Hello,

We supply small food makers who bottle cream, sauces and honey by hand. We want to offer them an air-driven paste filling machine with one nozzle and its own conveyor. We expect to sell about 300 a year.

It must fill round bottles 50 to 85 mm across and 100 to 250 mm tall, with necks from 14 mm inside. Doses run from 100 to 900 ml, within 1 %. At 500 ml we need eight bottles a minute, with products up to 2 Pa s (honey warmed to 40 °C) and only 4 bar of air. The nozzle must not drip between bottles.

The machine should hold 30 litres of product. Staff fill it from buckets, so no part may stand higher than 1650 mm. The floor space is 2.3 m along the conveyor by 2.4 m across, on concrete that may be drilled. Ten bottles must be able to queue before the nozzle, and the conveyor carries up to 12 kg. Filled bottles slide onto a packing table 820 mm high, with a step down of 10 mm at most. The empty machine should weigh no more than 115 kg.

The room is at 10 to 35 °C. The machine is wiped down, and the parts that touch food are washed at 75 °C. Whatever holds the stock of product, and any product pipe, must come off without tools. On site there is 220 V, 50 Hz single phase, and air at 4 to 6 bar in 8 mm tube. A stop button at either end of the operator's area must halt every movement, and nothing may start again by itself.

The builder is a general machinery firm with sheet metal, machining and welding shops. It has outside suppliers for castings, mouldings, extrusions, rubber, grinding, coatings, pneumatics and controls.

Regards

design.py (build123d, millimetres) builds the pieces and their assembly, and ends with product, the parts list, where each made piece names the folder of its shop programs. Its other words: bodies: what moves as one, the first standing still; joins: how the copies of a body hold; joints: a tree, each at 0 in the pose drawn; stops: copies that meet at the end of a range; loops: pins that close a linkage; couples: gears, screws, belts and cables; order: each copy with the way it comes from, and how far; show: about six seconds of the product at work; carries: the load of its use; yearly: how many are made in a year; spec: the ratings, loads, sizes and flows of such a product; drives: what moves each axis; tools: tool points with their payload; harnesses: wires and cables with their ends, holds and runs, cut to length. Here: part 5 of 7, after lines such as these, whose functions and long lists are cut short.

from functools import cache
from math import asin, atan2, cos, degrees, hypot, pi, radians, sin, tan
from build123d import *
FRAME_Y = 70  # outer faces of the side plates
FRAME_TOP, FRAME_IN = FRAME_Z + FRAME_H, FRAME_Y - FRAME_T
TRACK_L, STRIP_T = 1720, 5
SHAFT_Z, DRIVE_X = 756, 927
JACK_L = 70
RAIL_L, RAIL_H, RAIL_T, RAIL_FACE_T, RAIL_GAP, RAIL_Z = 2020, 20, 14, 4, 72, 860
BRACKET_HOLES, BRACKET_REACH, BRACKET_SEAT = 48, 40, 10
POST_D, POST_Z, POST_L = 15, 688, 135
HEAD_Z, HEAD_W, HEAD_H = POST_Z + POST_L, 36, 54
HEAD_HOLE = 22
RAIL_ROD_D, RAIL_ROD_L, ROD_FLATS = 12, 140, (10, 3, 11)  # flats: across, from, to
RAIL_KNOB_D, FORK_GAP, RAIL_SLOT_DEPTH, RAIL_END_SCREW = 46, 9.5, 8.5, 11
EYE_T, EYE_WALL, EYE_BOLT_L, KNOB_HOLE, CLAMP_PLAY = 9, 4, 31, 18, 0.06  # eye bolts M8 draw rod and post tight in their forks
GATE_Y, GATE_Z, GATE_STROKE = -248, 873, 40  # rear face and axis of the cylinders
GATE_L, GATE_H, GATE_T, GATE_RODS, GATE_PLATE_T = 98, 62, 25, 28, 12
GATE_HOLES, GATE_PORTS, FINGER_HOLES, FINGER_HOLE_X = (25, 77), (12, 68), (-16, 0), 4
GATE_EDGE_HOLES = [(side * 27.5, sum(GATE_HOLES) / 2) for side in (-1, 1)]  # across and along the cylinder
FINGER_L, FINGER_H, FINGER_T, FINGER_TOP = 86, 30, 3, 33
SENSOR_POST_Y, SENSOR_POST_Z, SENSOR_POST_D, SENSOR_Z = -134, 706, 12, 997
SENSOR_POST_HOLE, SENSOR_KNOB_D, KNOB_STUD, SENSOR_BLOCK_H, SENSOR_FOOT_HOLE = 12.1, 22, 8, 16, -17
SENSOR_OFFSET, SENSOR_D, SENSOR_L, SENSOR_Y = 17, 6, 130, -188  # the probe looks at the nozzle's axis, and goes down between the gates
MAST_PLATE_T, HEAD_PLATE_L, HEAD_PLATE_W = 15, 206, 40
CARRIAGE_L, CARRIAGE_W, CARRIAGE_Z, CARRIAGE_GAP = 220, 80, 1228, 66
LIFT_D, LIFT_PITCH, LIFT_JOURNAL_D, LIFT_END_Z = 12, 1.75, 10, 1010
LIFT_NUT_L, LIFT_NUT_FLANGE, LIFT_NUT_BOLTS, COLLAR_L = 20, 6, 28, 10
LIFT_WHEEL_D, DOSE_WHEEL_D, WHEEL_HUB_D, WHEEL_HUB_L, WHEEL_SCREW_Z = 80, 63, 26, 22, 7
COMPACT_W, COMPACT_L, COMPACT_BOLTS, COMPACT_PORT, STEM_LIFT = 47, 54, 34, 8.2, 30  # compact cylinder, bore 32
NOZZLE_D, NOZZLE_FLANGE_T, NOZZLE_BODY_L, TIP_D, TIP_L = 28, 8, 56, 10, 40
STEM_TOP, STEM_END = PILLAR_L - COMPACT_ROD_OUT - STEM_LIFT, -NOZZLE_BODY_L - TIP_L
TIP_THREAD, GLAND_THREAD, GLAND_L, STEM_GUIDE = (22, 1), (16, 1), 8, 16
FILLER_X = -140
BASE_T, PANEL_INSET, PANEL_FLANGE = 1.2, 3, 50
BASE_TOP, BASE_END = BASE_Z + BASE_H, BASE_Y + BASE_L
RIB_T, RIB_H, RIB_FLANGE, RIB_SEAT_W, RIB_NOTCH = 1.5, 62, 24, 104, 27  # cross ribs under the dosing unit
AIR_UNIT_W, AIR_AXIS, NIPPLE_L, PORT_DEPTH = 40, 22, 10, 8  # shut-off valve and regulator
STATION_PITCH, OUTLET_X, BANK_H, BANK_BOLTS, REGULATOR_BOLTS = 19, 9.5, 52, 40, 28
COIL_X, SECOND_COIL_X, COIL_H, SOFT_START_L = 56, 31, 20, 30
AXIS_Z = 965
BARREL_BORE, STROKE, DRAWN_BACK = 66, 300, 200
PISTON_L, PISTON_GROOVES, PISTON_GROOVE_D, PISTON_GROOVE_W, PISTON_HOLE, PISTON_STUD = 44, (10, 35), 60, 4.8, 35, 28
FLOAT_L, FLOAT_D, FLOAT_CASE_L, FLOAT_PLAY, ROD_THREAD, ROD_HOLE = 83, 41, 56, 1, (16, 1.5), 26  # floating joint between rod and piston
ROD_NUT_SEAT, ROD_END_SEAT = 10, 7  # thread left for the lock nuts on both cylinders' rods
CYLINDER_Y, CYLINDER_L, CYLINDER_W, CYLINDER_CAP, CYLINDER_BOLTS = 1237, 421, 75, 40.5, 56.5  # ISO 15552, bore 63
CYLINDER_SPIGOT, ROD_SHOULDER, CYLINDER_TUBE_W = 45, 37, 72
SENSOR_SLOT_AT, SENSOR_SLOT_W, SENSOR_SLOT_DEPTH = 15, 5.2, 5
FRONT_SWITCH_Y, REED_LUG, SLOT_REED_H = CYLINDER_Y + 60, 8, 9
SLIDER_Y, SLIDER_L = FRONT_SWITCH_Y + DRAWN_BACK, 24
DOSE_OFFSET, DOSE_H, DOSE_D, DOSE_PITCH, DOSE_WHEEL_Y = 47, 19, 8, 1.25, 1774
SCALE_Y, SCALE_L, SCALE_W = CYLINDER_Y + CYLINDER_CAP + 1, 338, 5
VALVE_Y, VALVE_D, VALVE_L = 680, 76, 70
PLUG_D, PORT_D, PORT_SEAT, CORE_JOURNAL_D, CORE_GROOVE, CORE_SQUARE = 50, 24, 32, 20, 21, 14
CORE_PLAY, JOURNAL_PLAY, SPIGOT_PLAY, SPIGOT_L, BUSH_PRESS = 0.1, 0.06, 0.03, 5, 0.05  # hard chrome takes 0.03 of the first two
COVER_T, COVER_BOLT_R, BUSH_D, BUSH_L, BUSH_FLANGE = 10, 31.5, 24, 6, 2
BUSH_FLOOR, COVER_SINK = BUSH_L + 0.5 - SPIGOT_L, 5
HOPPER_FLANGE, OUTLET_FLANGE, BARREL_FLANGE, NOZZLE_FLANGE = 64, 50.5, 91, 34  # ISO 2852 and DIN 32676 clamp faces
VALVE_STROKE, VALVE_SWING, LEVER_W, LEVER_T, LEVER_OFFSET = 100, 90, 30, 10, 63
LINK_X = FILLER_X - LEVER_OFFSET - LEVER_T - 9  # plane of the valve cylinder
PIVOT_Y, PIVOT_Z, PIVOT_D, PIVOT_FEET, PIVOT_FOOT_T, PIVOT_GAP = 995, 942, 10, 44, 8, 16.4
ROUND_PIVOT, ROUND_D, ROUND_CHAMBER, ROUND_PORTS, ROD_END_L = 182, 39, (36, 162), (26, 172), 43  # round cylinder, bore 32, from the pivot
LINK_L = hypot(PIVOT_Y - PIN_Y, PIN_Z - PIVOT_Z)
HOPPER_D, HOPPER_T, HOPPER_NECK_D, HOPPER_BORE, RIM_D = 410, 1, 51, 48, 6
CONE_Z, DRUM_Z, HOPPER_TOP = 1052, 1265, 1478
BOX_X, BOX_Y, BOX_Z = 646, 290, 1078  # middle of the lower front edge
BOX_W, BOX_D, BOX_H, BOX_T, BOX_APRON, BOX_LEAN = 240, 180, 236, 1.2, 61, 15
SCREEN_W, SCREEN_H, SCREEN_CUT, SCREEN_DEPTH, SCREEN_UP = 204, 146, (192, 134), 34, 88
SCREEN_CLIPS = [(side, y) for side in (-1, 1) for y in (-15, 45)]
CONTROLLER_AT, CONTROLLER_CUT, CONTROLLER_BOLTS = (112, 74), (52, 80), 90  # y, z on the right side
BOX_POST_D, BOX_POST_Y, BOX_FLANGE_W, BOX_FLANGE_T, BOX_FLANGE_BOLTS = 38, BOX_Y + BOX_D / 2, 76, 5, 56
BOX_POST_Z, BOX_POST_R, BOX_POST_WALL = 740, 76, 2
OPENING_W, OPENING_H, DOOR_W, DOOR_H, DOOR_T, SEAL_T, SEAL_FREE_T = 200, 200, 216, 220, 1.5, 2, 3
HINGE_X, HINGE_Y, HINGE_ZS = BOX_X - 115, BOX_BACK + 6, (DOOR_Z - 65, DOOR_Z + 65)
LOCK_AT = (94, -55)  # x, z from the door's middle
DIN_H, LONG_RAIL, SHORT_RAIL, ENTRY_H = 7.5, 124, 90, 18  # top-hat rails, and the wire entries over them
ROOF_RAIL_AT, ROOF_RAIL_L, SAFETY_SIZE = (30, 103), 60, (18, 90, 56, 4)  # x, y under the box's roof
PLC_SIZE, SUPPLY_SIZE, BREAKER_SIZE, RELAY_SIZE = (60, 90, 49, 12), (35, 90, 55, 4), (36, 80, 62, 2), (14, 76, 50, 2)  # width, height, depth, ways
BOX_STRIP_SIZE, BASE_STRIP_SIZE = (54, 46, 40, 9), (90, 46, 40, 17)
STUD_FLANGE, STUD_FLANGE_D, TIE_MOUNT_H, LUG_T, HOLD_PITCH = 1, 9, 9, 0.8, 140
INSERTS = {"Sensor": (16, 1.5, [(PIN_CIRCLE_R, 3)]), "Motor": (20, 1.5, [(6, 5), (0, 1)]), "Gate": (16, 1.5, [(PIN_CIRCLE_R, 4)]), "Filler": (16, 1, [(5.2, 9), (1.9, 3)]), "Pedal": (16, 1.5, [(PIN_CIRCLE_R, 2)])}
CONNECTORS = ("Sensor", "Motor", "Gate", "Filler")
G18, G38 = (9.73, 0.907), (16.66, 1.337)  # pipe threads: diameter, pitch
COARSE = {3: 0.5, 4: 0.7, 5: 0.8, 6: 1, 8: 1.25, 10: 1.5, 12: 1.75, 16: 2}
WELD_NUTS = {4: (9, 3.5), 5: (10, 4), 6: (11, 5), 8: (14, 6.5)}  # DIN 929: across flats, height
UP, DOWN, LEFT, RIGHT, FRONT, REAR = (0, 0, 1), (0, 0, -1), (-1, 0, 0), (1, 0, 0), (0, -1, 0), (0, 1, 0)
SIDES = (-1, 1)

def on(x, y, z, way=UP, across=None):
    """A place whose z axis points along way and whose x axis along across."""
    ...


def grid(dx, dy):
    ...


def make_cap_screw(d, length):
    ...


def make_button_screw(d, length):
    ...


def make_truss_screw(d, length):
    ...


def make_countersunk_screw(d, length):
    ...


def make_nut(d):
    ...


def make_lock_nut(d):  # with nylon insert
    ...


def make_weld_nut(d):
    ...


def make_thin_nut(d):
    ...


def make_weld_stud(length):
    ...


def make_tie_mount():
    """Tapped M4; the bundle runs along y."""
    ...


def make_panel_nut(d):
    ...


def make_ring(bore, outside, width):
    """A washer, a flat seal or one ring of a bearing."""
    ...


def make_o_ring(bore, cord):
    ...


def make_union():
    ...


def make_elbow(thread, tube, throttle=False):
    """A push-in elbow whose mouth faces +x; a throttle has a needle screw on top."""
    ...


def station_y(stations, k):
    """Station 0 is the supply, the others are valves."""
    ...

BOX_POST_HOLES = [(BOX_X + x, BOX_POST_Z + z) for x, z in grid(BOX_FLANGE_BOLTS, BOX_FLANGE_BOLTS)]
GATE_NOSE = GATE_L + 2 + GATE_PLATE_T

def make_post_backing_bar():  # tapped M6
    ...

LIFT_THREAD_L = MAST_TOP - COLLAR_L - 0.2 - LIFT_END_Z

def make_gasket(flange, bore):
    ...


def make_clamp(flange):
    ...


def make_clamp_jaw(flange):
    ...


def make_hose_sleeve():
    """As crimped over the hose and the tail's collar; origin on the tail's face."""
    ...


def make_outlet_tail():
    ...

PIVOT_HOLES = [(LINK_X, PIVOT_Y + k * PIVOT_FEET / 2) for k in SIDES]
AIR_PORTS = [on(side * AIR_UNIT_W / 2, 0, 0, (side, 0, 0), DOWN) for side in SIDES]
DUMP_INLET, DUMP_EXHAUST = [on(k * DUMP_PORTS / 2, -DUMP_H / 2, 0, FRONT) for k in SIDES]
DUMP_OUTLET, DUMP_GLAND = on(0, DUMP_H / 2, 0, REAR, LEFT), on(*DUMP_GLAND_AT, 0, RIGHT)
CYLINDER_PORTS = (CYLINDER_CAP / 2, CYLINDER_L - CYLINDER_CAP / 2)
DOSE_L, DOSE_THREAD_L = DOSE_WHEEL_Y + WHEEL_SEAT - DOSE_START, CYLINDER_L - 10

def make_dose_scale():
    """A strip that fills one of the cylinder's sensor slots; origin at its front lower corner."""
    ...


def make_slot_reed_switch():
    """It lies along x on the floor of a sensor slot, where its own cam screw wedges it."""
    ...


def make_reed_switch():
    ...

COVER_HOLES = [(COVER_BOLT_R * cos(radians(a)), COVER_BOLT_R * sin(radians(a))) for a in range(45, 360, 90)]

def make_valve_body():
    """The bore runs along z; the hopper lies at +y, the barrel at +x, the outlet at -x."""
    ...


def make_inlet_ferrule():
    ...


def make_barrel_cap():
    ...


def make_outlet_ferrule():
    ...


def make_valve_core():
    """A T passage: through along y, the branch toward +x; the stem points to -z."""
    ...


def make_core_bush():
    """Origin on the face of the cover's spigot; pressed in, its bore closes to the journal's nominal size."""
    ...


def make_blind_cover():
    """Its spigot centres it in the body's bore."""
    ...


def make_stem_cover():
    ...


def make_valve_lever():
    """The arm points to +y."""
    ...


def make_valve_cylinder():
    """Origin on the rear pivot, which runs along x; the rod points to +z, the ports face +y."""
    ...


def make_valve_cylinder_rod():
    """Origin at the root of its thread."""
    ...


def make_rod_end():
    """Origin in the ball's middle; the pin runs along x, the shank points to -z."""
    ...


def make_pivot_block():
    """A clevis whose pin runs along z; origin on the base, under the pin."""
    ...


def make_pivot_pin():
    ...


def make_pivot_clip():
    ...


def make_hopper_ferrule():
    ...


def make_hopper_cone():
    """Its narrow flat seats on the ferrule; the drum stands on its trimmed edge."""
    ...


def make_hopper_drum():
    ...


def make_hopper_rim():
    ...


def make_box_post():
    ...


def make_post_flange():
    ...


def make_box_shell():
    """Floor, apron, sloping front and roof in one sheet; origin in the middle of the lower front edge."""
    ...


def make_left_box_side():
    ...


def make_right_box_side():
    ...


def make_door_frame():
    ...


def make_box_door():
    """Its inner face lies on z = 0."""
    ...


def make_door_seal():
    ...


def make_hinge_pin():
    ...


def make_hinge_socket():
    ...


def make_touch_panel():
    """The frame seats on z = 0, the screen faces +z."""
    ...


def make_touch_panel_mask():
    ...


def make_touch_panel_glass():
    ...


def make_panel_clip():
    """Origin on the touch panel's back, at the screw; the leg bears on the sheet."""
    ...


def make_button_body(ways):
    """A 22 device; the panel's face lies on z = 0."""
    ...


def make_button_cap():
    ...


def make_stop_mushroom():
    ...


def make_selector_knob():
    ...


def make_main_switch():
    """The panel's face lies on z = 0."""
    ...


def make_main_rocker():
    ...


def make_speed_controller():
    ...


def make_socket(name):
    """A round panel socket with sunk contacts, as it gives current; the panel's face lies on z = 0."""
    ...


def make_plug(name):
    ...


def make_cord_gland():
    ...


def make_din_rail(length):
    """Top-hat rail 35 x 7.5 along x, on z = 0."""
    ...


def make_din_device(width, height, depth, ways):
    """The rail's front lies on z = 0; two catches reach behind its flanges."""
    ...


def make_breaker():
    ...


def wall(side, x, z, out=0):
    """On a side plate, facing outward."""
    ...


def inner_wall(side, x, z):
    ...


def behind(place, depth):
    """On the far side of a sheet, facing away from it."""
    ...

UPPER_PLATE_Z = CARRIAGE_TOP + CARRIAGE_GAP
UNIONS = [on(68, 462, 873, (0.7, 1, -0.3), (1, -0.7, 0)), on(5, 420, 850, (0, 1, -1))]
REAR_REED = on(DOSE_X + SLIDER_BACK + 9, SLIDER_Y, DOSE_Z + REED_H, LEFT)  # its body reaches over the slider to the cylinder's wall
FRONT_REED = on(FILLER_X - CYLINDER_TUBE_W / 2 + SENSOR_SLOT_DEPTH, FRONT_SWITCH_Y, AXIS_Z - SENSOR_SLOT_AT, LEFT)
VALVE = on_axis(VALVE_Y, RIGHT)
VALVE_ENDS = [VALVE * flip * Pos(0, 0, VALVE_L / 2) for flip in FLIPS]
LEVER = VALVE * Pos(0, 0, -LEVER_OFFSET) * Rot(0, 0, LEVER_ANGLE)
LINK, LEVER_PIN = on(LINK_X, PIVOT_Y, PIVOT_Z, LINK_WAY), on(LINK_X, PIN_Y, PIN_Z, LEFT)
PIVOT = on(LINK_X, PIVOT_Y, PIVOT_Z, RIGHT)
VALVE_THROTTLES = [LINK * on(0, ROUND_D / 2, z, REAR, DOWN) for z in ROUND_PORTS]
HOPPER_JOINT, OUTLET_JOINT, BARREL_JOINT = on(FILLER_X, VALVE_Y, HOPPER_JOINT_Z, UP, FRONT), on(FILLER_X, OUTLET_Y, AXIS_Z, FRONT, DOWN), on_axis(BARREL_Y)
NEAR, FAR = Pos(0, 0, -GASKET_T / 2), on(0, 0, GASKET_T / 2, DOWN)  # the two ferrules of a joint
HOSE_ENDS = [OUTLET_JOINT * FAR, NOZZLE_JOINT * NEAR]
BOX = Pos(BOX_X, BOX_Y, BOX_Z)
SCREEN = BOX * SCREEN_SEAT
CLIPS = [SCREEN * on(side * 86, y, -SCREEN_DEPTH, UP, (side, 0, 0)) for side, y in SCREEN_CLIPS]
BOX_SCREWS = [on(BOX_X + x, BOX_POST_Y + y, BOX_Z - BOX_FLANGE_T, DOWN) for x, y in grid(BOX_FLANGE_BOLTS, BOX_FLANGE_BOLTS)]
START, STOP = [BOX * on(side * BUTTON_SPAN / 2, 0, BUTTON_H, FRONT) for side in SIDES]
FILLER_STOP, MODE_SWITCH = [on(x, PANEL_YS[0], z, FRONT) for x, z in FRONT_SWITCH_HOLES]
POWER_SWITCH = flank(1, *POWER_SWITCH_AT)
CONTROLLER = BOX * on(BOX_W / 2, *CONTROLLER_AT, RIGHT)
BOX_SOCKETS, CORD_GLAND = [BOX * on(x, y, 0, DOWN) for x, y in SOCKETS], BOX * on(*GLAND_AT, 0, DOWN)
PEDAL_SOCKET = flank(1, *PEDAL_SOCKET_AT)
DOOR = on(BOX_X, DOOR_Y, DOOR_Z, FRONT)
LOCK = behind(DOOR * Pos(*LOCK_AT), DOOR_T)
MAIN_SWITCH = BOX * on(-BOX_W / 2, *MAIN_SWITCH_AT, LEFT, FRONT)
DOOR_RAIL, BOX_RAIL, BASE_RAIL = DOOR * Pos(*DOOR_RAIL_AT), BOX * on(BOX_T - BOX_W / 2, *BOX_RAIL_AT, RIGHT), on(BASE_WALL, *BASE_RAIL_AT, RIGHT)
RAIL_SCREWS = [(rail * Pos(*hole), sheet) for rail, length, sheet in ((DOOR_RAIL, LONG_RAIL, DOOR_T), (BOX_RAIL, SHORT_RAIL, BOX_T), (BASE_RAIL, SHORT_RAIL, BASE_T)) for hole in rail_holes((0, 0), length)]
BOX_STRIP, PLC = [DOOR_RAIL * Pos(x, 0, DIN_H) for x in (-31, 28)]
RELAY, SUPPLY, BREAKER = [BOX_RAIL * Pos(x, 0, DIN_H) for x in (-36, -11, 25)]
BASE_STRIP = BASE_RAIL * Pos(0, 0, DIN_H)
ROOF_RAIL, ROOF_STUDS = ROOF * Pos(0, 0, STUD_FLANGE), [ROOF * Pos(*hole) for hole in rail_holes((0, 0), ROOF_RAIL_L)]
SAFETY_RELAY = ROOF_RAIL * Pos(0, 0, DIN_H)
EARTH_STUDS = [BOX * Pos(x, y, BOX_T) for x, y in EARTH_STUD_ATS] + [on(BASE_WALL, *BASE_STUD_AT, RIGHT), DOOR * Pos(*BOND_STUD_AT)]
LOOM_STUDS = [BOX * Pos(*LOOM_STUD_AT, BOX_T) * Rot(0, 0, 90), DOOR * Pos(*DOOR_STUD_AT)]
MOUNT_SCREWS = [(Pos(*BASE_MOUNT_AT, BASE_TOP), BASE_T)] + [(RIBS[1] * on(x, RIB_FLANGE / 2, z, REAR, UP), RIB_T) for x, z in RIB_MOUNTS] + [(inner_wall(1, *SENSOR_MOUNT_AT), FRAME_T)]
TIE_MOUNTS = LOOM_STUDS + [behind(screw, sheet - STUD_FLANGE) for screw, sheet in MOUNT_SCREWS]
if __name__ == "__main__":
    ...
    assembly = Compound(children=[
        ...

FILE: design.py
        on(FILLER_X + CYLINDER_TUBE_W / 2 - SENSOR_SLOT_DEPTH, SCALE_Y, AXIS_Z + SENSOR_SLOT_AT - SCALE_W / 2, RIGHT) * make_dose_scale(),  # Dose scale-1
        REAR_REED * make_reed_switch(),  # Rear reed switch-1
        behind(REAR_REED * Pos(0, REED_LUG), 0) * make_button_screw(4, 8),  # Reed screw-1
        FRONT_REED * make_slot_reed_switch(),  # Front reed switch-1
        VALVE * make_valve_body(),  # Valve body-1
        HOPPER_JOINT * NEAR * make_inlet_ferrule(),  # Inlet ferrule-1
        BARREL_JOINT * FAR * make_barrel_cap(),  # Barrel cap-1
        OUTLET_JOINT * NEAR * make_outlet_ferrule(),  # Outlet ferrule-1
        OUTLET_JOINT * FAR * make_outlet_tail(),  # Outlet tail-1
        *[place * make_hose_sleeve() for place in HOSE_ENDS],  # Hose sleeve
        VALVE * make_valve_core(),  # Valve core-1
        *[VALVE * Pos(0, 0, k * CORE_GROOVE) * make_o_ring(46, 2.5) for k in SIDES],  # Core ring
        *[place * Pos(0, 0, -SPIGOT_L) * make_core_bush() for place in VALVE_ENDS],  # Core bush
        VALVE_ENDS[0] * make_blind_cover(),  # Blind cover-1
        VALVE_ENDS[1] * make_stem_cover(),  # Stem cover-1
        *[VALVE_ENDS[0] * Pos(x, y, COVER_T) * make_cap_screw(5, 20) for x, y in COVER_HOLES],  # Cover screw
        *[VALVE_ENDS[1] * Pos(x, y, COVER_T - COVER_SINK) * make_cap_screw(5, 16) for x, y in COVER_HOLES],  # Stem cover screw
        LEVER * make_valve_lever(),  # Valve lever-1
        behind(LEVER, LEVER_T) * make_ring(6.4, 18, 1.6),  # Lever washer-1
        behind(LEVER, LEVER_T + 1.6) * make_cap_screw(6, 12),  # Lever screw-1
        LEVER_PIN * Pos(0, 0, -9) * make_ring(10.5, 20, 2),  # Pin washer-1
        behind(LEVER_PIN, 9 + LEVER_T) * make_countersunk_screw(10, 40),  # Pin screw-1
        LEVER_PIN * Pos(0, 0, 7) * make_lock_nut(10),  # Pin nut-1
        LEVER_PIN * Pos(0, 0, -7) * make_ring(10.05, 16, 14),  # Rod end ball-1
        LINK * Pos(0, 0, LINK_L) * make_rod_end(),  # Rod end-1
        LINK * make_valve_cylinder(),  # Valve cylinder-1
        LINK * Pos(0, 0, LINK_L - ROD_END_L - ROD_END_SEAT) * make_valve_cylinder_rod(),  # Valve cylinder rod-1
        LINK * on(0, 0, LINK_L - ROD_END_L, DOWN) * make_thin_nut(10),  # Rod end nut-1
        *[place * make_elbow(G18[0], 6, True) for place in VALVE_THROTTLES],  # Valve throttle
        *[place * make_union() for place in UNIONS],  # Tube union
        on(LINK_X, PIVOT_Y, BASE_TOP, RIGHT) * make_pivot_block(),  # Pivot block-1
        *[on(x, y, BASE_TOP - BASE_T - RIB_T, DOWN) * make_cap_screw(6, 10) for x, y in PIVOT_HOLES],  # Pivot screw
        PIVOT * make_pivot_pin(),  # Pivot pin-1
        PIVOT * Pos(0, 0, 16.2) * make_pivot_clip(),  # Pivot clip-1
        HOPPER_JOINT * make_gasket(HOPPER_FLANGE, HOPPER_BORE),  # Hopper gasket-1
        OUTLET_JOINT * make_gasket(OUTLET_FLANGE, PORT_D),  # Outlet gasket-1

        BARREL_JOINT * make_gasket(BARREL_FLANGE, BARREL_BORE),  # Barrel gasket-1
        HOPPER_JOINT * make_clamp(HOPPER_FLANGE),  # Hopper clamp-1
        HOPPER_JOINT * make_clamp_jaw(HOPPER_FLANGE),  # Hopper clamp jaw-1
        OUTLET_JOINT * make_clamp(OUTLET_FLANGE),  # Outlet clamp-1
        OUTLET_JOINT * make_clamp_jaw(OUTLET_FLANGE),  # Outlet clamp jaw-1
        BARREL_JOINT * make_clamp(BARREL_FLANGE),  # Barrel clamp-1
        BARREL_JOINT * make_clamp_jaw(BARREL_FLANGE),  # Barrel clamp jaw-1
        HOPPER_JOINT * FAR * make_hopper_ferrule(),  # Hopper ferrule-1
        Pos(FILLER_X, VALVE_Y, CONE_Z) * make_hopper_cone(),  # Hopper cone-1
        Pos(FILLER_X, VALVE_Y, DRUM_Z) * make_hopper_drum(),  # Hopper drum-1
        Pos(FILLER_X, VALVE_Y, HOPPER_TOP - RIM_D / 2) * make_hopper_rim(),  # Hopper rim-1
        Pos(BOX_X, FRAME_Y + BOX_FLANGE_T, BOX_POST_Z) * make_box_post(),  # Box post-1
        *[place * make_post_flange() for place in (wall(1, BOX_X, BOX_POST_Z), Pos(BOX_X, BOX_POST_Y, BOX_Z - BOX_FLANGE_T))],  # Post flange
        *[place * make_cap_screw(6, 16) for place in [wall(1, x, z, BOX_FLANGE_T) for x, z in BOX_POST_HOLES] + BOX_SCREWS],  # Flange screw
        *[inner_wall(1, BOX_X + k * BOX_FLANGE_BOLTS / 2, BOX_POST_Z) * make_post_backing_bar() for k in SIDES],  # Post backing bar
        *[behind(screw, BOX_FLANGE_T + BOX_T) * make_nut(6) for screw in BOX_SCREWS],  # Flange nut
        BOX * make_box_shell(),  # Box shell-1
        BOX * on(-BOX_W / 2, 0, 0, RIGHT) * make_left_box_side(),  # Left box side-1
        BOX * on(BOX_W / 2 - BOX_T, 0, 0, RIGHT) * make_right_box_side(),  # Right box side-1
        DOOR * Pos(0, 0, SEAL_T) * make_door_frame(),  # Door frame-1
        DOOR * make_box_door(),  # Box door-1
        DOOR * make_door_seal(),  # Door seal-1
        *[Pos(HINGE_X, HINGE_Y, z) * make_hinge_pin() for z in HINGE_ZS],  # Hinge pin
        *[Pos(HINGE_X, HINGE_Y, z) * make_hinge_socket() for z in HINGE_ZS],  # Hinge socket
        LOCK * make_truss_screw(6, 12),  # Door screw-1
        DOOR * Pos(*LOCK_AT, SEAL_T + BOX_T) * make_weld_nut(6),  # Door nut-1
        SCREEN * make_touch_panel(),  # Touch panel-1
        SCREEN * make_touch_panel_mask(),  # Touch panel mask-1
        SCREEN * make_touch_panel_glass(),  # Touch panel glass-1
        *[place * make_panel_clip() for place in CLIPS],  # Panel clip
        *[behind(place, 2) * make_button_screw(4, 8) for place in CLIPS],  # Clip screw
        START * make_button_body(4),  # Start button-1
        START * make_button_cap(),  # Start cap-1
        STOP * make_button_body(4),  # Stop button-1
        STOP * make_stop_mushroom(),  # Stop mushroom-1
        FILLER_STOP * make_button_body(2),  # Filler stop-1
        FILLER_STOP * make_button_cap(),  # Filler stop cap-1
        MODE_SWITCH * make_button_body(2),  # Mode switch-1
        MODE_SWITCH * make_selector_knob(),  # Mode knob-1
        POWER_SWITCH * make_button_body(3),  # Power switch-1
        POWER_SWITCH * make_selector_knob(),  # Power knob-1
        *[behind(place, sheet) * make_panel_nut(22) for sheet, places in ((BOX_T, (START, STOP)), (BASE_T, (FILLER_STOP, MODE_SWITCH, POWER_SWITCH))) for place in places],  # Button nut
        CONTROLLER * make_speed_controller(),  # Speed controller-1
        *[CONTROLLER * Pos(0, k * CONTROLLER_BOLTS / 2, 4) * make_button_screw(4, 10) for k in SIDES],  # Controller screw
        *[behind(CONTROLLER * Pos(0, k * CONTROLLER_BOLTS / 2), BOX_T) * make_nut(4) for k in SIDES],  # Controller nut
        BOX_SOCKETS[0] * make_socket("Sensor"),  # Sensor socket-1
        BOX_SOCKETS[1] * make_socket("Motor"),  # Motor socket-1
        BOX_SOCKETS[2] * make_socket("Gate"),  # Gate socket-1
        BOX_SOCKETS[3] * make_socket("Filler"),  # Filler socket-1
        PEDAL_SOCKET * make_socket("Pedal"),  # Pedal socket-1
        BOX_SOCKETS[0] * make_plug("Sensor"),  # Sensor plug-1
        BOX_SOCKETS[1] * make_plug("Motor"),  # Motor plug-1
        BOX_SOCKETS[2] * make_plug("Gate"),  # Gate plug-1
        BOX_SOCKETS[3] * make_plug("Filler"),  # Filler plug-1
        CORD_GLAND * make_cord_gland(),  # Cord gland-1
        *[place * make_panel_nut(16) for place in [behind(BOX_SOCKETS[k], BOX_T) for k in (0, 2, 3)] + [behind(PEDAL_SOCKET, BASE_T)]],  # Socket nut
        behind(BOX_SOCKETS[1], BOX_T) * make_panel_nut(20),  # Motor socket nut-1
        behind(CORD_GLAND, BOX_T) * make_panel_nut(16),  # Gland nut-1
        MAIN_SWITCH * make_main_switch(),  # Main switch-1
        MAIN_SWITCH * make_main_rocker(),  # Main rocker-1
        DOOR_RAIL * make_din_rail(LONG_RAIL),  # Door rail-1
        *[place * make_din_rail(SHORT_RAIL) for place in (BOX_RAIL, BASE_RAIL)],  # Wall rail
        *[behind(place, sheet) * make_button_screw(4, 8) for place, sheet in RAIL_SCREWS],  # Rail screw
        *[place * Pos(0, 0, 1) * make_nut(4) for place, _ in RAIL_SCREWS],  # Rail screw nut
        PLC * make_din_device(*PLC_SIZE),  # PLC-1
        SUPPLY * make_din_device(*SUPPLY_SIZE),  # Power supply-1
        BREAKER * make_breaker(),  # Breaker-1
        RELAY * make_din_device(*RELAY_SIZE),  # Motor relay-1
        *[place * make_weld_stud(6) for place in ROOF_STUDS],  # Roof stud
        ROOF_RAIL * make_din_rail(ROOF_RAIL_L),  # Roof rail-1
        *[place * Pos(0, 0, STUD_FLANGE + 1) * make_nut(4) for place in ROOF_STUDS],  # Roof nut
        SAFETY_RELAY * make_din_device(*SAFETY_SIZE),  # Safety relay-1
        BOX_STRIP * make_din_device(*BOX_STRIP_SIZE),  # Terminal strip-1
        BASE_STRIP * make_din_device(*BASE_STRIP_SIZE),  # Filler terminal strip-1
        *[place * make_weld_stud(10) for place in EARTH_STUDS],  # Earth stud
        *[place * Pos(0, 0, STUD_FLANGE + LUG_T) * make_nut(4) for place in EARTH_STUDS],  # Earth nut
        *[place * make_weld_stud(6) for place in LOOM_STUDS],  # Mount stud
        *[place * make_button_screw(4, 6) for place, _ in MOUNT_SCREWS],  # Mount screw
        *[place * make_tie_mount() for place in TIE_MOUNTS],  # Tie mount
    ])

# ================================================================ product
STEEL, WETTED, ALLOY, PROFILE = "stainless steel 304", "stainless steel 316", "aluminium 6061-T6", "aluminium 6063-T6"
BRUSHED, POLISHED, ANODISED = "stainless steel", "polished stainless steel", "anodised aluminium"
BLACK, RED, ORANGE = "black plastic", "#c01c1c plastic", "#f07818 rubber"
GEARMOTOR = "AC gear motor 230 V 90 W with tachometer, right-angle gearhead 50:1, hollow shaft 17, 27 rpm, 16 N m"
FLANGE_BEARING = "oval flanged bearing unit KFL004 with set screws, shaft 20"
MAIN_CYLINDER = "profile air cylinder ISO 15552, bore 63, stroke 300, twin sensor slots"
VALVE_CYLINDER = "round air cylinder, bore 32, stroke 100, rear eye, elastic end cushions"
NOZZLE_CYLINDER = "compact air cylinder, bore 32, stroke 30"
GATE_CYLINDER = "twin-rod air cylinder 20 x 40, 375 N at 6 bar"
ROD_END = "rod end, bore 10, inside thread M10 x 1.25"
FLOATING_JOINT = "floating joint M16 x 1.5 for air cylinders, stainless, 1 mm off centre, 5 degrees"
LARGE_FOOT, SMALL_FOOT = "levelling foot M16 x 56, base 100, rubber pad", "levelling foot M12 x 30, base 80, rubber pad"
TOUCH_PANEL = "touch panel 7 inch, cut-out 192 x 134, 24 V 6 W"
START_BUTTON, STOP_BUTTON = "push button 22, green, 2 NO", "emergency stop 22, twist release, 2 NC"
FILLER_BUTTON, MODE_SELECTOR, POWER_SELECTOR = "latching push button 22, red, 1 NC", "selector switch 22, two positions", "lit selector switch 22, green, 24 V"
CONNECTOR_KINDS = {"Sensor": "GX16, 3 pins, 250 V, 5 A", "Motor": "M20, 5 pins and a leading earth bonded to the shell, 500 V, 10 A, IP67", "Gate": "GX16, 4 pins, 250 V, 5 A",
                   "Filler": "M16, 12 pins, 60 V, 3 A", "Pedal": "GX16, 2 pins, 250 V, 5 A"}
SHUT_OFF_VALVE = "lockable hand shut-off valve 3/2, G1/8, with silencer"
ROCKER_SWITCH = "snap-in mains rocker, two poles, 230 V 16 A, tabs 6.3"


def tapped(size, start, way, length, male=False):
    d, pitch = size if isinstance(size, tuple) else (size, COARSE[size])
    return {"male": male, "d": d, "pitch": pitch, "from": start, "to": [s + w * length for s, w in zip(start, way)]}


def threaded(size, start, way, length):
    return tapped(size, start, way, length, male=True)


def ported(*ports):
    return [tapped(G18, tuple(port.position), tuple(-port.z_axis.direction), PORT_DEPTH) for port in ports]


def made(folder, material, finish, *threads):
    return {"folder": folder, "material": material, "finish": finish} | ({"threads": threads} if threads else {})


def unit(name, material, finish, grams, *threads):
    return {"bought": name, "material": material, "finish": finish, "grams": grams} | ({"threads": threads} if threads else {})


def standard(name):
    return {"bought": name, "finish": BRUSHED}


def seal(size):
    return {"bought": f"ORING {size}", "material": "silicone", "finish": "red rubber"}


def truss(d, length):
    return unit(f"truss head screw M{d} x {length}, stainless", STEEL, "chrome", {6: 5, 8: 11, 10: 23}[d], threaded(d, (0, 0, 0), DOWN, length))


def eye_bolt(bar, grams):
    return unit(f"eye bolt M8 for guide rail bar {bar}, stainless", STEEL, POLISHED, grams, threaded(8, (0, 0, EYE_BOLT_L), DOWN, KNOB_HOLE))


def handwheel(kind, bore, material, finish, grams):
    return unit(f"{kind} with grip, bore {bore}", material, finish, grams, tapped(5, (-WHEEL_HUB_D / 2, 0, WHEEL_SCREW_Z), RIGHT, (WHEEL_HUB_D - bore) / 2))


def collar(bore, grams):
    return unit(f"set collar, bore {bore}", STEEL, BRUSHED, grams, tapped(5, (bore / 2, 0, COLLAR_L / 2), RIGHT, 5))


def fitting(tube):
    return unit(f"push-in fitting G1/8, {tube}", "PBT-GF30", BLACK, 10, threaded(G18, (0, 0, 0), DOWN, 5))


def valve_bank(valves, stations, grams, *threads):
    ports = [(0, station_y(stations, 0))] + [(side * OUTLET_X, station_y(stations, k + 1)) for k in range(stations) for side in SIDES]
    return unit(f"manifold with {stations} solenoid valves, {valves}, G1/8, 24 V 2.5 W, and silencers", "aluminium", "aluminium", grams, *[tapped(G18, (x, y, BANK_H), DOWN, 8) for x, y in ports], *threads)


def gasket(flange, grams):
    return unit(f"sanitary clamp gasket {flange}, silicone", "silicone", "white rubber", grams)


def clamp(flange, grams, half="half with wing nut"):
    return unit(f"hinged sanitary clamp {flange}, {half}", STEEL, POLISHED, grams)


def weld_nut(d, grams):
    return unit(f"hexagon weld nut M{d}, stainless", STEEL, BRUSHED, grams, tapped(d, (0, 0, 0), UP, WELD_NUTS[d][1]))


def weld_stud(length, grams):
    return unit(f"weld stud M4 x {length} with flange {STUD_FLANGE_D}, stainless", STEEL, BRUSHED, grams, threaded(4, (0, 0, STUD_FLANGE), UP, length - STUD_FLANGE))


def panel_nut(d, pitch=1):
    return unit(f"panel nut M{d} x {pitch}", "brass C360", "nickel", 4, tapped((d, pitch), (0, 0, 0), UP, 3))


def panel_socket(name):
    thread = (INSERTS[name][0], 1)
    for_plug = [threaded(thread, (0, 0, 2), UP, 6)] if name in CONNECTORS else []  # the pedal is an accessory
    return unit(f"round panel socket, female, {CONNECTOR_KINDS[name]}", "zinc", "nickel", 15 if name == "Motor" else 9, threaded(thread, (0, 0, 0), DOWN, 9), *for_plug)


def cable_plug(name):
    return unit(f"round cable plug {CONNECTOR_KINDS[name]}", "zinc", "nickel", 26 if name == "Motor" else 16, tapped((INSERTS[name][0], 1), (0, 0, 3), UP, 5))


def device(name, finish="chrome"):
    return unit(name, "zinc", finish, 40, threaded((22, 1), (0, 0, 0), DOWN, 16))


def copies(name, first, last):
    return [f"{name}-{k}" for k in range(first, last + 1)]


def put(what, way=None, travel=60, **more):
    return {"put": [what] if isinstance(what, str) else what} | ({"from": way, "travel": travel} if way else {}) | more


def group(name, *steps):
    return {"group": name, "steps": list(steps)}


RAIL_KNOB = unit(f"star knob {RAIL_KNOB_D}, M8 insert", "PA6", BLACK, 18, tapped(8, (0, 0, 0), UP, KNOB_HOLE))
SLOT_NUT = unit("slot nut B10, M6", STEEL, "zinc steel", 18, tapped(6, (0, 0, -2), DOWN, 9))
ELBOW = unit("push-in elbow G1/8, 6", "PBT-GF30", BLACK, 12, threaded(G18, (0, 0, 0), DOWN, 4.5))
SCREEN_WAY = (0, -cos(radians(BOX_LEAN)), sin(radians(BOX_LEAN)))
LIFT_RANGE = (LIFT_END_Z + LIFT_NUT_L - CARRIAGE_Z, LIFT_END_Z + LIFT_THREAD_L - UPPER_PLATE_Z - MAST_PLATE_T)
DOSE_RANGE = (CYLINDER_Y + CYLINDER_CAP + SLIDER_L / 2 - SLIDER_Y, CYLINDER_Y + CYLINDER_L - CYLINDER_CAP - SLIDER_L / 2 - SLIDER_Y)
SENSOR_RANGE = (FRAME_TOP + STRIP_T + SENSOR_D / 2 - SENSOR_Z, SENSOR_BLOCK_H)  # from the wear strip, and off the post's top
RAIL_OUT = {"front": -GATE_Y - GATE_STROKE - GATE_NOSE - FINGER_T - 2.2, "rear": FRAME_Y + BRACKET_REACH - HEAD_W / 2}  # at the finger screws' heads, and at the rail heads
RAIL_RISE = {"front": GATE_Z + FINGER_TOP - FINGER_H - RAIL_H / 2 - RAIL_Z, "rear": SHAFT_Z - POST_Z}  # the front rail ends under the gate fingers
DOOR_SCREW_TURN = 12 * 360
RAIL_SIDES = ((1, "front", FRONT), (2, "rear", REAR))

PIECES = {
    "Front side plate": made("front_side_plate", STEEL, BRUSHED),
    "Rear side plate": made("rear_side_plate", STEEL, BRUSHED),
    "Spacer": made("spacer", ALLOY, "aluminium"),
    "Spacer screw": truss(6, 12),
    "Slot spacer screw": standard("ISO4762 M6x12"),
    "Return roller": made("return_roller", "acetal (POM)", "white plastic"),
    "Wear strip": made("wear_strip", "UHMW-PE", BLACK),
    "Strip screw": standard("ISO10642 M4x12"),
    "Strip nut": standard("ISO10511 M4"),  # drawn up snug, so that the strip can slide
    "Ledge nut": weld_nut(4, 1.5),
    "Dead plate": made("dead_plate", STEEL, BRUSHED),
    "Dead plate spacer": unit("nylon spacer 4.3 x 10 x 5", "PA6", BLACK, 0.4),
    "Dead plate screw": standard("ISO7380 M4x16"),
    "End cap": made("end_cap", STEEL, BRUSHED),
    "End cap screw": truss(8, 12),
    "End cap nut": weld_nut(8, 6),
    "Wheel guard": made("wheel_guard", STEEL, BRUSHED),
    "Guard screw": standard("ISO7380 M5x10"),
    "Guard nut": weld_nut(5, 2),
    "Slat chain": unit("stainless slat chain ISO 4348, pitch 38.1, 101.6 wide, 106 links", "stainless steel 430", BRUSHED, 12500),
    "Drive sprocket": made("drive_sprocket", "acetal (POM)", "white plastic"),
    "Drive shaft": made("drive_shaft", STEEL, BRUSHED),
    "Sprocket key": unit("parallel key DIN 6885 A 8 x 7 x 36", STEEL, BRUSHED, 15),
    "Sprocket screw": standard("ISO4026 M6x16"),
    "Bearing housing": unit(FLANGE_BEARING, "zinc", "zinc", 110),
    "Bearing insert": unit(FLANGE_BEARING, "bearing steel 100Cr6", "steel", 50, tapped(5, (0, -14, 19), REAR, 4)),
    "Bearing set screw": standard("ISO4026 M5x5"),
    "Bearing screw": truss(10, 20),
    "Bearing nut": standard("ISO4032 M10"),
    "Gearmotor": unit(GEARMOTOR, "aluminium", "grey paint", 4500),
    "Gearmotor shaft": unit(GEARMOTOR, "steel C45", "steel", 180),
    "Motor plate": made("motor_plate", ALLOY, ANODISED),
    "Motor plate screw": standard("ISO10642 M10x35"),
    "Motor screw": standard("ISO4762 M6x20"),
    "Motor key": unit("parallel key DIN 6885 A 5 x 5 x 40", STEEL, BRUSHED, 8),
    "Idler wheel": made("idler_wheel", "PA6 cast", "white plastic"),
    "Idler axle": made("idler_axle", STEEL, BRUSHED),
    "Idler inner ring": standard("BEARING 6004"),
    "Idler outer ring": standard("BEARING 6004"),
    "Take-up block": made("take_up_block", ALLOY, "black paint"),
    "Take-up screw": standard("ISO4762 M5x25"),
    "Take-up nut": standard("ISO4032 M5"),
    "Jack screw": unit("socket head screw M8 x 70, threaded to the head, stainless", STEEL, BRUSHED, 28, threaded(8, (0, 0, 0), DOWN, JACK_L)),
    "Jack nut": standard("ISO4032 M8"),
    "Leg bow": made("leg_bow", STEEL, POLISHED),
    "Leg post": made("leg_post", STEEL, POLISHED),
    "Leg plate": made("leg_plate", STEEL, BRUSHED),
    "Leg plug": made("leg_plug", STEEL, POLISHED),
    "Leg screw": standard("ISO4762 M6x12"),
    "Leg nut": weld_nut(6, 3),
    "Conveyor foot": unit(LARGE_FOOT, STEEL, "chrome", 330, threaded(16, (0, 0, 100), DOWN, 56)),
    "Conveyor foot pad": unit(LARGE_FOOT, "rubber", ORANGE, 60),
    "Conveyor foot nut": standard("ISO4035 M16"),
    "Rail": made("rail", PROFILE, ANODISED),
    "Rail face": made("rail_face", "UHMW-PE", BLACK),
    "Rail end": unit("end plug for guide rail 20 x 18", "PA6", BLACK, 4, tapped(4, (0, 0, -RAIL_END_SCREW), REAR, RAIL_SLOT_DEPTH)),
    "Rail end screw": standard("ISO4026 M4x8"),
    "Rail nut": unit("rail nut M6, 16 x 13 x 5", STEEL, BRUSHED, 7, tapped(6, (0, 0, -2), DOWN, 5)),
    "Rail rod": made("rail_rod", STEEL, POLISHED, threaded(6, (0, 0, 0), DOWN, 7.5)),
    "Rail post": made("rail_post", STEEL, POLISHED, threaded(10, (0, 0, POST_L), UP, 20)),
    "Rail head": unit("guide rail swivel head for rod 12", "PA6-GF30", BLACK, 65, tapped(10, (0, 0, 0), UP, HEAD_HOLE)),
    "Rod eye bolt": eye_bolt(RAIL_ROD_D, 22),
    "Rod knob": RAIL_KNOB,
    "Rail bracket": unit("guide rail side bracket for post 15", "PA6-GF30", BLACK, 105),
    "Post eye bolt": eye_bolt(POST_D, 24),
    "Post knob": RAIL_KNOB,
    "Bracket screw": standard("ISO4762 M6x20"),
    "Bracket nut": standard("ISO4032 M6"),
    "Gate beam": made("gate_beam", PROFILE, ANODISED),
    "Beam cap": unit("end cap for profile 50 x 100", "PA6", BLACK, 20),
    "Beam screw": standard("ISO4762 M6x12"),
    "Beam nut": SLOT_NUT,
    "Gate arm": made("gate_arm", PROFILE, ANODISED),
    "Arm cap": unit("end cap for profile 50 x 50", "PA6", BLACK, 10),
    "Arm nut": SLOT_NUT,
    "Corner bracket": unit("die-cast profile corner bracket 45 x 45 x 32", "aluminium A380", "aluminium", 48),
    "Corner screw": standard("ISO4762 M6x16"),
    "Entry gate bracket": made("entry_gate_bracket", STEEL, BRUSHED),
    "Exit gate bracket": made("exit_gate_bracket", STEEL, BRUSHED),
    "Gate foot screw": standard("ISO4762 M6x12"),
    "Gate cylinder": unit(GATE_CYLINDER, "aluminium", ANODISED, 340, *[tapped(5, (GATE_T / 2 - 3, 0, z), LEFT, GATE_T - 6) for z in GATE_HOLES],
                          *[tapped(4, (GATE_T / 2, y, z), LEFT, GATE_T) for y, z in GATE_EDGE_HOLES], *[tapped(5, (0, -GATE_H / 2, z), REAR, 5) for z in GATE_PORTS]),
    "Gate rods": unit(GATE_CYLINDER, STEEL, "chrome", 170, *[tapped(4, (side * FINGER_HOLE_X, -z, GATE_NOSE), DOWN, 10) for side in SIDES for z in FINGER_HOLES]),
    "Gate screw": standard("ISO7380 M5x16"),
    "Gate edge screw": standard("ISO7380 M4x16"),
    "Entry gate finger": made("entry_gate_finger", STEEL, BRUSHED),
    "Exit gate finger": made("exit_gate_finger", STEEL, BRUSHED),
    "Finger screw": standard("ISO7380 M4x10"),
    "Gate throttle": unit("one-way throttle elbow M5, push-in 6", "PBT-GF30", BLACK, 10, threaded(5, (0, 0, 0), DOWN, 4.5)),
    "Sensor foot": made("sensor_foot", ALLOY, ANODISED),
    "Sensor foot screw": standard("ISO4762 M6x80"),
    "Sensor set screw": standard("ISO4026 M6x10"),
    "Sensor post": made("sensor_post", STEEL, POLISHED),
    "Sensor block": made("sensor_block", ALLOY, ANODISED),
    "Sensor knob": unit(f"star knob {SENSOR_KNOB_D}, M5 x {KNOB_STUD} stud", "PA6", BLACK, 6, threaded(5, (0, 0, 0), DOWN, KNOB_STUD)),
    "Bottle sensor": unit("diffuse photoelectric probe 6 x 130, 24 V, NPN, with lead", STEEL, BRUSHED, 30),
    "Gate valve bank": valve_bank("5/2", 2, 430),
    "Gate bank screw": standard("ISO4762 M5x12"),
    "Gate bank nut": weld_nut(5, 2),
    "Mast block": made("mast_block", ALLOY, ANODISED),
    "Mast backing bar": made("mast_backing_bar", ALLOY, "aluminium"),
    "Mast screw": standard("ISO7380 M8x30"),
    "Column": made("column", STEEL, POLISHED),
    "Column plug": made("column_plug", STEEL, POLISHED),
    "Column cap": unit("ribbed insert for round tube 25 x 2", "PA6", BLACK, 3),
    "Column set screw": standard("ISO4026 M8x10"),
    "Head plate": made("head_plate", ALLOY, ANODISED),
    "Lift bush": unit("flanged plain bush 10 x 12 x 15, flange 18, plastic", "PA6", "grey plastic", 1),
    "Head screw": standard("ISO4762 M8x20"),
    "Lift screw": made("lift_screw", STEEL, BRUSHED, threaded(LIFT_D, (0, 0, 0), UP, LIFT_THREAD_L)),
    "Lift collar": collar(LIFT_JOURNAL_D, 20),
    "Lift collar screw": standard("ISO4026 M5x5"),
    "Stop washer": unit("large washer ISO 7093 M5", STEEL, BRUSHED, 1.5),
    "Stop screw": standard("ISO7380 M5x10"),
    "Lift wheel": handwheel(f"scalloped handwheel {LIFT_WHEEL_D}", LIFT_JOURNAL_D, "bakelite", BLACK, 85),
    "Dose wheel": handwheel(f"spoked handwheel {DOSE_WHEEL_D}", DOSE_D, "zinc", "chrome", 185),
    "Wheel screw": standard("ISO4026 M5x8"),
    "Lower carriage plate": made("lower_carriage_plate", ALLOY, ANODISED),
    "Upper carriage plate": made("upper_carriage_plate", ALLOY, ANODISED),
    "Guide bush": unit("plain sleeve bush 25 x 28 x 15, plastic", "PA6", "grey plastic", 3),
    "Carriage spacer": made("carriage_spacer", PROFILE, ANODISED),
    "Carriage screw": standard("ISO4762 M12x25"),
    "Lift nut": made("lift_nut", "bronze CuSn12", "bronze", tapped(LIFT_D, (0, 0, 0), DOWN, LIFT_NUT_L)),
    "Lift nut screw": standard("ISO4762 M4x16"),
    "Nozzle arm": made("nozzle_arm", ALLOY, ANODISED),
    "Nozzle arm screw": standard("ISO4762 M6x20"),
    "Nozzle cylinder": unit(NOZZLE_CYLINDER, "aluminium", ANODISED, 261, *[tapped(G18, (COMPACT_W / 2, 0, z), LEFT, 6) for z in (COMPACT_PORT, COMPACT_L - COMPACT_PORT)]),
    "Nozzle cylinder screw": standard("ISO10642 M5x70"),
    "Nozzle cylinder rod": unit(NOZZLE_CYLINDER, STEEL, "chrome", 38, tapped(8, (0, 0, 0), DOWN, 14)),
    "Nozzle fitting": ELBOW,
    "Nozzle pillar": made("nozzle_pillar", STEEL, POLISHED, threaded(5, (0, 0, 0), DOWN, 7)),
    "Nozzle body": made("nozzle_body", WETTED, POLISHED, tapped(GLAND_THREAD, (0, 0, 0), DOWN, GLAND_L), threaded(TIP_THREAD, (0, 0, -NOZZLE_BODY_L), DOWN, 9)),
    "Nozzle tip": made("nozzle_tip", WETTED, POLISHED, tapped(TIP_THREAD, (0, 0, 0), DOWN, 9)),
    "Tip seal": unit("flat sealing ring 16 x 20 x 2.5, silicone", "silicone", "white rubber", 0.3),
    "Nozzle stem": made("nozzle_stem", WETTED, POLISHED, threaded(8, (0, 0, STEM_TOP), UP, 11)),
    "Stem gland": made("stem_gland", "PTFE", "white plastic", threaded(GLAND_THREAD, (0, 0, 0), DOWN, GLAND_L)),
    "Stem ring": seal("10x2"),
    "Plunger ring": seal("5.5x1.5"),
    "Nozzle ferrule": made("nozzle_ferrule", WETTED, POLISHED),
    "Nozzle gasket": gasket(NOZZLE_FLANGE, 2),
    "Nozzle tail": made("nozzle_tail", WETTED, POLISHED),
    "Nozzle clamp": clamp(NOZZLE_FLANGE, 85),
    "Nozzle clamp jaw": clamp(NOZZLE_FLANGE, 45, "plain half"),
    "Stand foot": unit(SMALL_FOOT, STEEL, "chrome", 190, threaded(12, (0, 0, 66), DOWN, 30)),
    "Stand foot pad": unit(SMALL_FOOT, "rubber", ORANGE, 40),
    "Stand foot nut": standard("ISO4035 M12"),
    "Foot bar": made("foot_bar", ALLOY, ANODISED),
    "Top bar": made("top_bar", ALLOY, ANODISED),
    "Stand post": made("stand_post", PROFILE, ANODISED),
    "Post screw": standard("ISO4762 M6x35"),
    "Stand spine": made("stand_spine", PROFILE, ANODISED),
    "Spine angle": made("spine_angle", STEEL, BRUSHED),
    "Angle screw": standard("ISO4762 M6x60"),
    "Angle nut": standard("ISO4032 M6"),
    "Spine screw": standard("ISO4762 M6x65"),
    "Spine nut": standard("ISO4032 M6"),
    "Base tab": made("base_tab", ALLOY, ANODISED),
    "Tab screw": standard("ISO4762 M6x16"),
    "Base screw": standard("ISO7380 M5x16"),
    "Panel screw": standard("ISO7380 M5x10"),
    "Panel nut": weld_nut(5, 2),
    "Filler base": made("filler_base", STEEL, BRUSHED),
    "Base rib": made("base_rib", STEEL, BRUSHED),
    "Cylinder stiffener": made("cylinder_stiffener", STEEL, BRUSHED),
    "Pivot stiffener": made("pivot_stiffener", STEEL, BRUSHED),
    "Front panel": made("front_panel", STEEL, BRUSHED),
    "Rear panel": made("rear_panel", STEEL, BRUSHED),
    "Rating plate": made("rating_plate", "brass C260", "brass"),
    "Grommet": unit("rubber grommet 8 for hole 14", "rubber", "white rubber", 0.8),
    "Lead grommet": unit("strain relief grommet 3.5 for hole 14", "rubber", "white rubber", 1),
    "Filler valve bank": valve_bank("one 5/3 with closed centre and two coils, two 5/2", 3, 650, *[tapped(5, (side * BANK_BOLTS / 2, 0, 0), UP, 12) for side in SIDES]),
    "Filler bank screw": standard("ISO7380 M5x10"),
    "Filter regulator": unit("air filter-regulator G1/8 with gauge, relieving, 0.5 to 7 bar", "aluminium", "grey paint", 260, *ported(*AIR_PORTS), *[tapped(5, (k * REGULATOR_BOLTS / 2, -AIR_AXIS, 0), REAR, 12) for k in SIDES]),
    "Regulator screw": standard("ISO7380 M5x10"),
    "Nipple": unit("hexagon double nipple G1/8", "brass C360", "nickel", 16, threaded(G18, (0, 0, 0), DOWN, 6), threaded(G18, (0, 0, NIPPLE_L), UP, 6)),
    "Shut-off valve": unit(SHUT_OFF_VALVE, "aluminium", "grey paint", 105, *ported(*AIR_PORTS)),
    "Shut-off knob": unit(SHUT_OFF_VALVE, "PA6", RED, 12),
    "Dump valve": unit("pneumatic solenoid valve 3/2, G1/8, 24 V DC 2.5 W, closed at rest", "aluminium", "aluminium", 106, *ported(DUMP_INLET, DUMP_EXHAUST, DUMP_OUTLET)),
    "Silencer": unit("flat sintered silencer G1/8", "brass C360", "brass", 6, threaded(G18, (0, 0, 0), DOWN, 5)),
    "Soft-start valve": unit("pneumatic in-line soft-start valve G1/8", "aluminium", "aluminium", 32, threaded(G18, (0, 0, 0), DOWN, 5), *ported(on(0, 0, SOFT_START_L))),
    "Branch fitting": unit("push-in Y fitting G1/8, 2 x 8", "PBT-GF30", BLACK, 20, threaded(G18, (0, 0, 0), DOWN, 5)),
    "Large fitting": fitting(8),
    "Small fitting": fitting(6),
    "Main cylinder": unit(MAIN_CYLINDER, "aluminium", ANODISED, 2330, *[tapped(8, (x, y, z), DOWN, 16) for x, y in grid(CYLINDER_BOLTS, CYLINDER_BOLTS) for z in (0, 16 - CYLINDER_L)], *[tapped(G38, (-CYLINDER_W / 2, 0, -z), RIGHT, 10) for z in CYLINDER_PORTS]),
    "Main cylinder rod": unit(MAIN_CYLINDER, "steel C45", "chrome", 1170, threaded(ROD_THREAD, (0, 0, 0), UP, 32)),
    "Main throttle": unit("one-way throttle elbow G3/8, push-in 8", "PBT-GF30", BLACK, 45, threaded(G38, (0, 0, 0), DOWN, 4.5)),
    "Cylinder plate": made("cylinder_plate", ALLOY, ANODISED),
    "Cylinder screw": standard("ISO4762 M8x35"),
    "Barrel saddle": made("barrel_saddle", ALLOY, ANODISED),
    "Saddle cap": made("saddle_cap", ALLOY, ANODISED),
    "Saddle screw": standard("ISO4762 M8x50"),
    "Support screw": standard("ISO4762 M8x16"),
    "Barrel": made("barrel", WETTED, BRUSHED),
    "Barrel ferrule": made("barrel_ferrule", WETTED, POLISHED),
    "Piston": made("piston", "acetal (POM)", "white plastic", tapped(ROD_THREAD, (0, 0, 0), UP, PISTON_STUD + 3)),
    "Piston ring": seal("60x3.5"),
    "Floating joint": unit(FLOATING_JOINT, STEEL, BRUSHED, 330, tapped(ROD_THREAD, (0, 0, 0), UP, ROD_HOLE)),
    "Floating stud": unit(FLOATING_JOINT, STEEL, BRUSHED, 130, threaded(ROD_THREAD, (0, 0, FLOAT_L), UP, PISTON_STUD)),
    "Piston rod nut": standard("ISO4035 M16x1.5"),
    "Dose screw": made("dose_screw", STEEL, BRUSHED, threaded(DOSE_D, (0, 0, 0), UP, DOSE_THREAD_L)),
    "Dose collar": collar(DOSE_D, 15),
    "Dose collar screw": standard("ISO4026 M5x5"),
    "Dose wave washer": unit("light wave spring washer 8.4 x 16 x 0.2, 30 N at 0.5 high", STEEL, BRUSHED, 0.25),
    "Dose slider": made("dose_slider", "acetal (POM)", "white plastic", tapped(DOSE_D, (0, 0, -SLIDER_L / 2), UP, SLIDER_L)),
    "Dose scale": made("dose_scale", "acrylic", "#6aa5e6 plastic"),
    "Rear reed switch": unit("cylinder reed switch with lug, 24 V, with lead", "PBT-GF30", BLACK, 12),
    "Reed screw": standard("ISO7380 M4x8"),
    "Front reed switch": unit("cylinder reed switch with clamp for sensor slot, 24 V, with lead", "PBT-GF30", BLACK, 2),
    "Valve body": made("valve_body", WETTED, POLISHED),
    "Inlet ferrule": made("inlet_ferrule", WETTED, POLISHED),
    "Barrel cap": made("barrel_cap", WETTED, POLISHED),
    "Outlet ferrule": made("outlet_ferrule", WETTED, POLISHED),
    "Outlet tail": made("outlet_tail", WETTED, POLISHED),
    "Hose sleeve": unit("crimp sleeve for hose 19 x 25, stainless", STEEL, POLISHED, 18),
    "Valve core": made("valve_core", WETTED, "chrome"),
    "Core ring": seal("46x2.5"),
    "Core bush": made("core_bush", "PTFE", "white plastic"),
    "Blind cover": made("blind_cover", WETTED, POLISHED),
    "Stem cover": made("stem_cover", WETTED, POLISHED),
    "Cover screw": standard("ISO4762 M5x20"),
    "Stem cover screw": standard("ISO4762 M5x16"),
    "Valve lever": made("valve_lever", STEEL, BRUSHED),
    "Lever washer": unit("large washer ISO 7093 M6", STEEL, BRUSHED, 3),
    "Lever screw": standard("ISO4762 M6x12"),
    "Pin washer": standard("ISO7089 M10"),
    "Pin screw": standard("ISO10642 M10x40"),
    "Pin nut": standard("ISO7040 M10"),
    "Rod end ball": unit(ROD_END, STEEL, "chrome", 14),
    "Rod end": unit(ROD_END, STEEL, BRUSHED, 58, tapped((10, 1.25), (0, 0, -ROD_END_L), UP, 22)),
    "Valve cylinder": unit(VALVE_CYLINDER, "aluminium", "aluminium", 300, *[tapped(G18, (0, ROUND_D / 2, z), FRONT, 5) for z in ROUND_PORTS]),
    "Valve cylinder rod": unit(VALVE_CYLINDER, STEEL, "chrome", 210, threaded((10, 1.25), (0, 0, 0), UP, 22)),
    "Rod end nut": standard("ISO4035 M10x1.25"),
    "Valve throttle": unit("one-way throttle elbow G1/8, push-in 6", "PBT-GF30", BLACK, 18, threaded(G18, (0, 0, 0), DOWN, 4.5)),
    "Tube union": unit("push-in straight union, 6", "PBT-GF30", BLACK, 5),
    "Pivot block": made("pivot_block", ALLOY, ANODISED),
    "Pivot screw": standard("ISO4762 M6x10"),
    "Pivot pin": unit("clevis pin 10 x 36 with groove", STEEL, BRUSHED, 26),

    "Pivot clip": {"bought": "DIN6799 8", "flexible": True},
    "Hopper gasket": gasket(HOPPER_FLANGE, 4),
    "Outlet gasket": gasket(OUTLET_FLANGE, 4),
    "Barrel gasket": gasket(BARREL_FLANGE, 8),
    "Hopper clamp": clamp(HOPPER_FLANGE, 130),
    "Hopper clamp jaw": clamp(HOPPER_FLANGE, 90, "plain half"),
    "Outlet clamp": clamp(OUTLET_FLANGE, 110),
    "Outlet clamp jaw": clamp(OUTLET_FLANGE, 70, "plain half"),
    "Barrel clamp": clamp(BARREL_FLANGE, 165),
    "Barrel clamp jaw": clamp(BARREL_FLANGE, 125, "plain half"),
    "Hopper ferrule": made("hopper_ferrule", STEEL, POLISHED),
    "Hopper cone": made("hopper_cone", STEEL, POLISHED),
    "Hopper drum": made("hopper_drum", STEEL, POLISHED),
    "Hopper rim": made("hopper_rim", STEEL, POLISHED),
    "Box post": made("box_post", STEEL, POLISHED),
    "Post flange": made("post_flange", STEEL, BRUSHED),
    "Flange screw": standard("ISO4762 M6x16"),
    "Post backing bar": made("post_backing_bar", ALLOY, "aluminium"),
    "Flange nut": standard("ISO4032 M6"),
    "Box shell": made("box_shell", STEEL, BRUSHED),
    "Left box side": made("left_box_side", STEEL, BRUSHED),
    "Right box side": made("right_box_side", STEEL, BRUSHED),
    "Door frame": made("door_frame", STEEL, BRUSHED),
    "Box door": made("box_door", STEEL, BRUSHED),
    "Door seal": made("door_seal", "foam", "black rubber"),
    "Hinge pin": unit("weld-on lift-off hinge 10 x 44, pin half", STEEL, BRUSHED, 16),
    "Hinge socket": unit("weld-on lift-off hinge 10 x 44, socket half", STEEL, BRUSHED, 17),
    "Door screw": truss(6, 12),
    "Door nut": weld_nut(6, 3),
    "Touch panel": unit(TOUCH_PANEL, "ABS", "#d8dadd plastic", 480, *[tapped(4, (side * 86, y, -SCREEN_DEPTH), UP, 8) for side, y in SCREEN_CLIPS]),
    "Touch panel mask": unit(TOUCH_PANEL, "PC", "#7d868c plastic", 10),
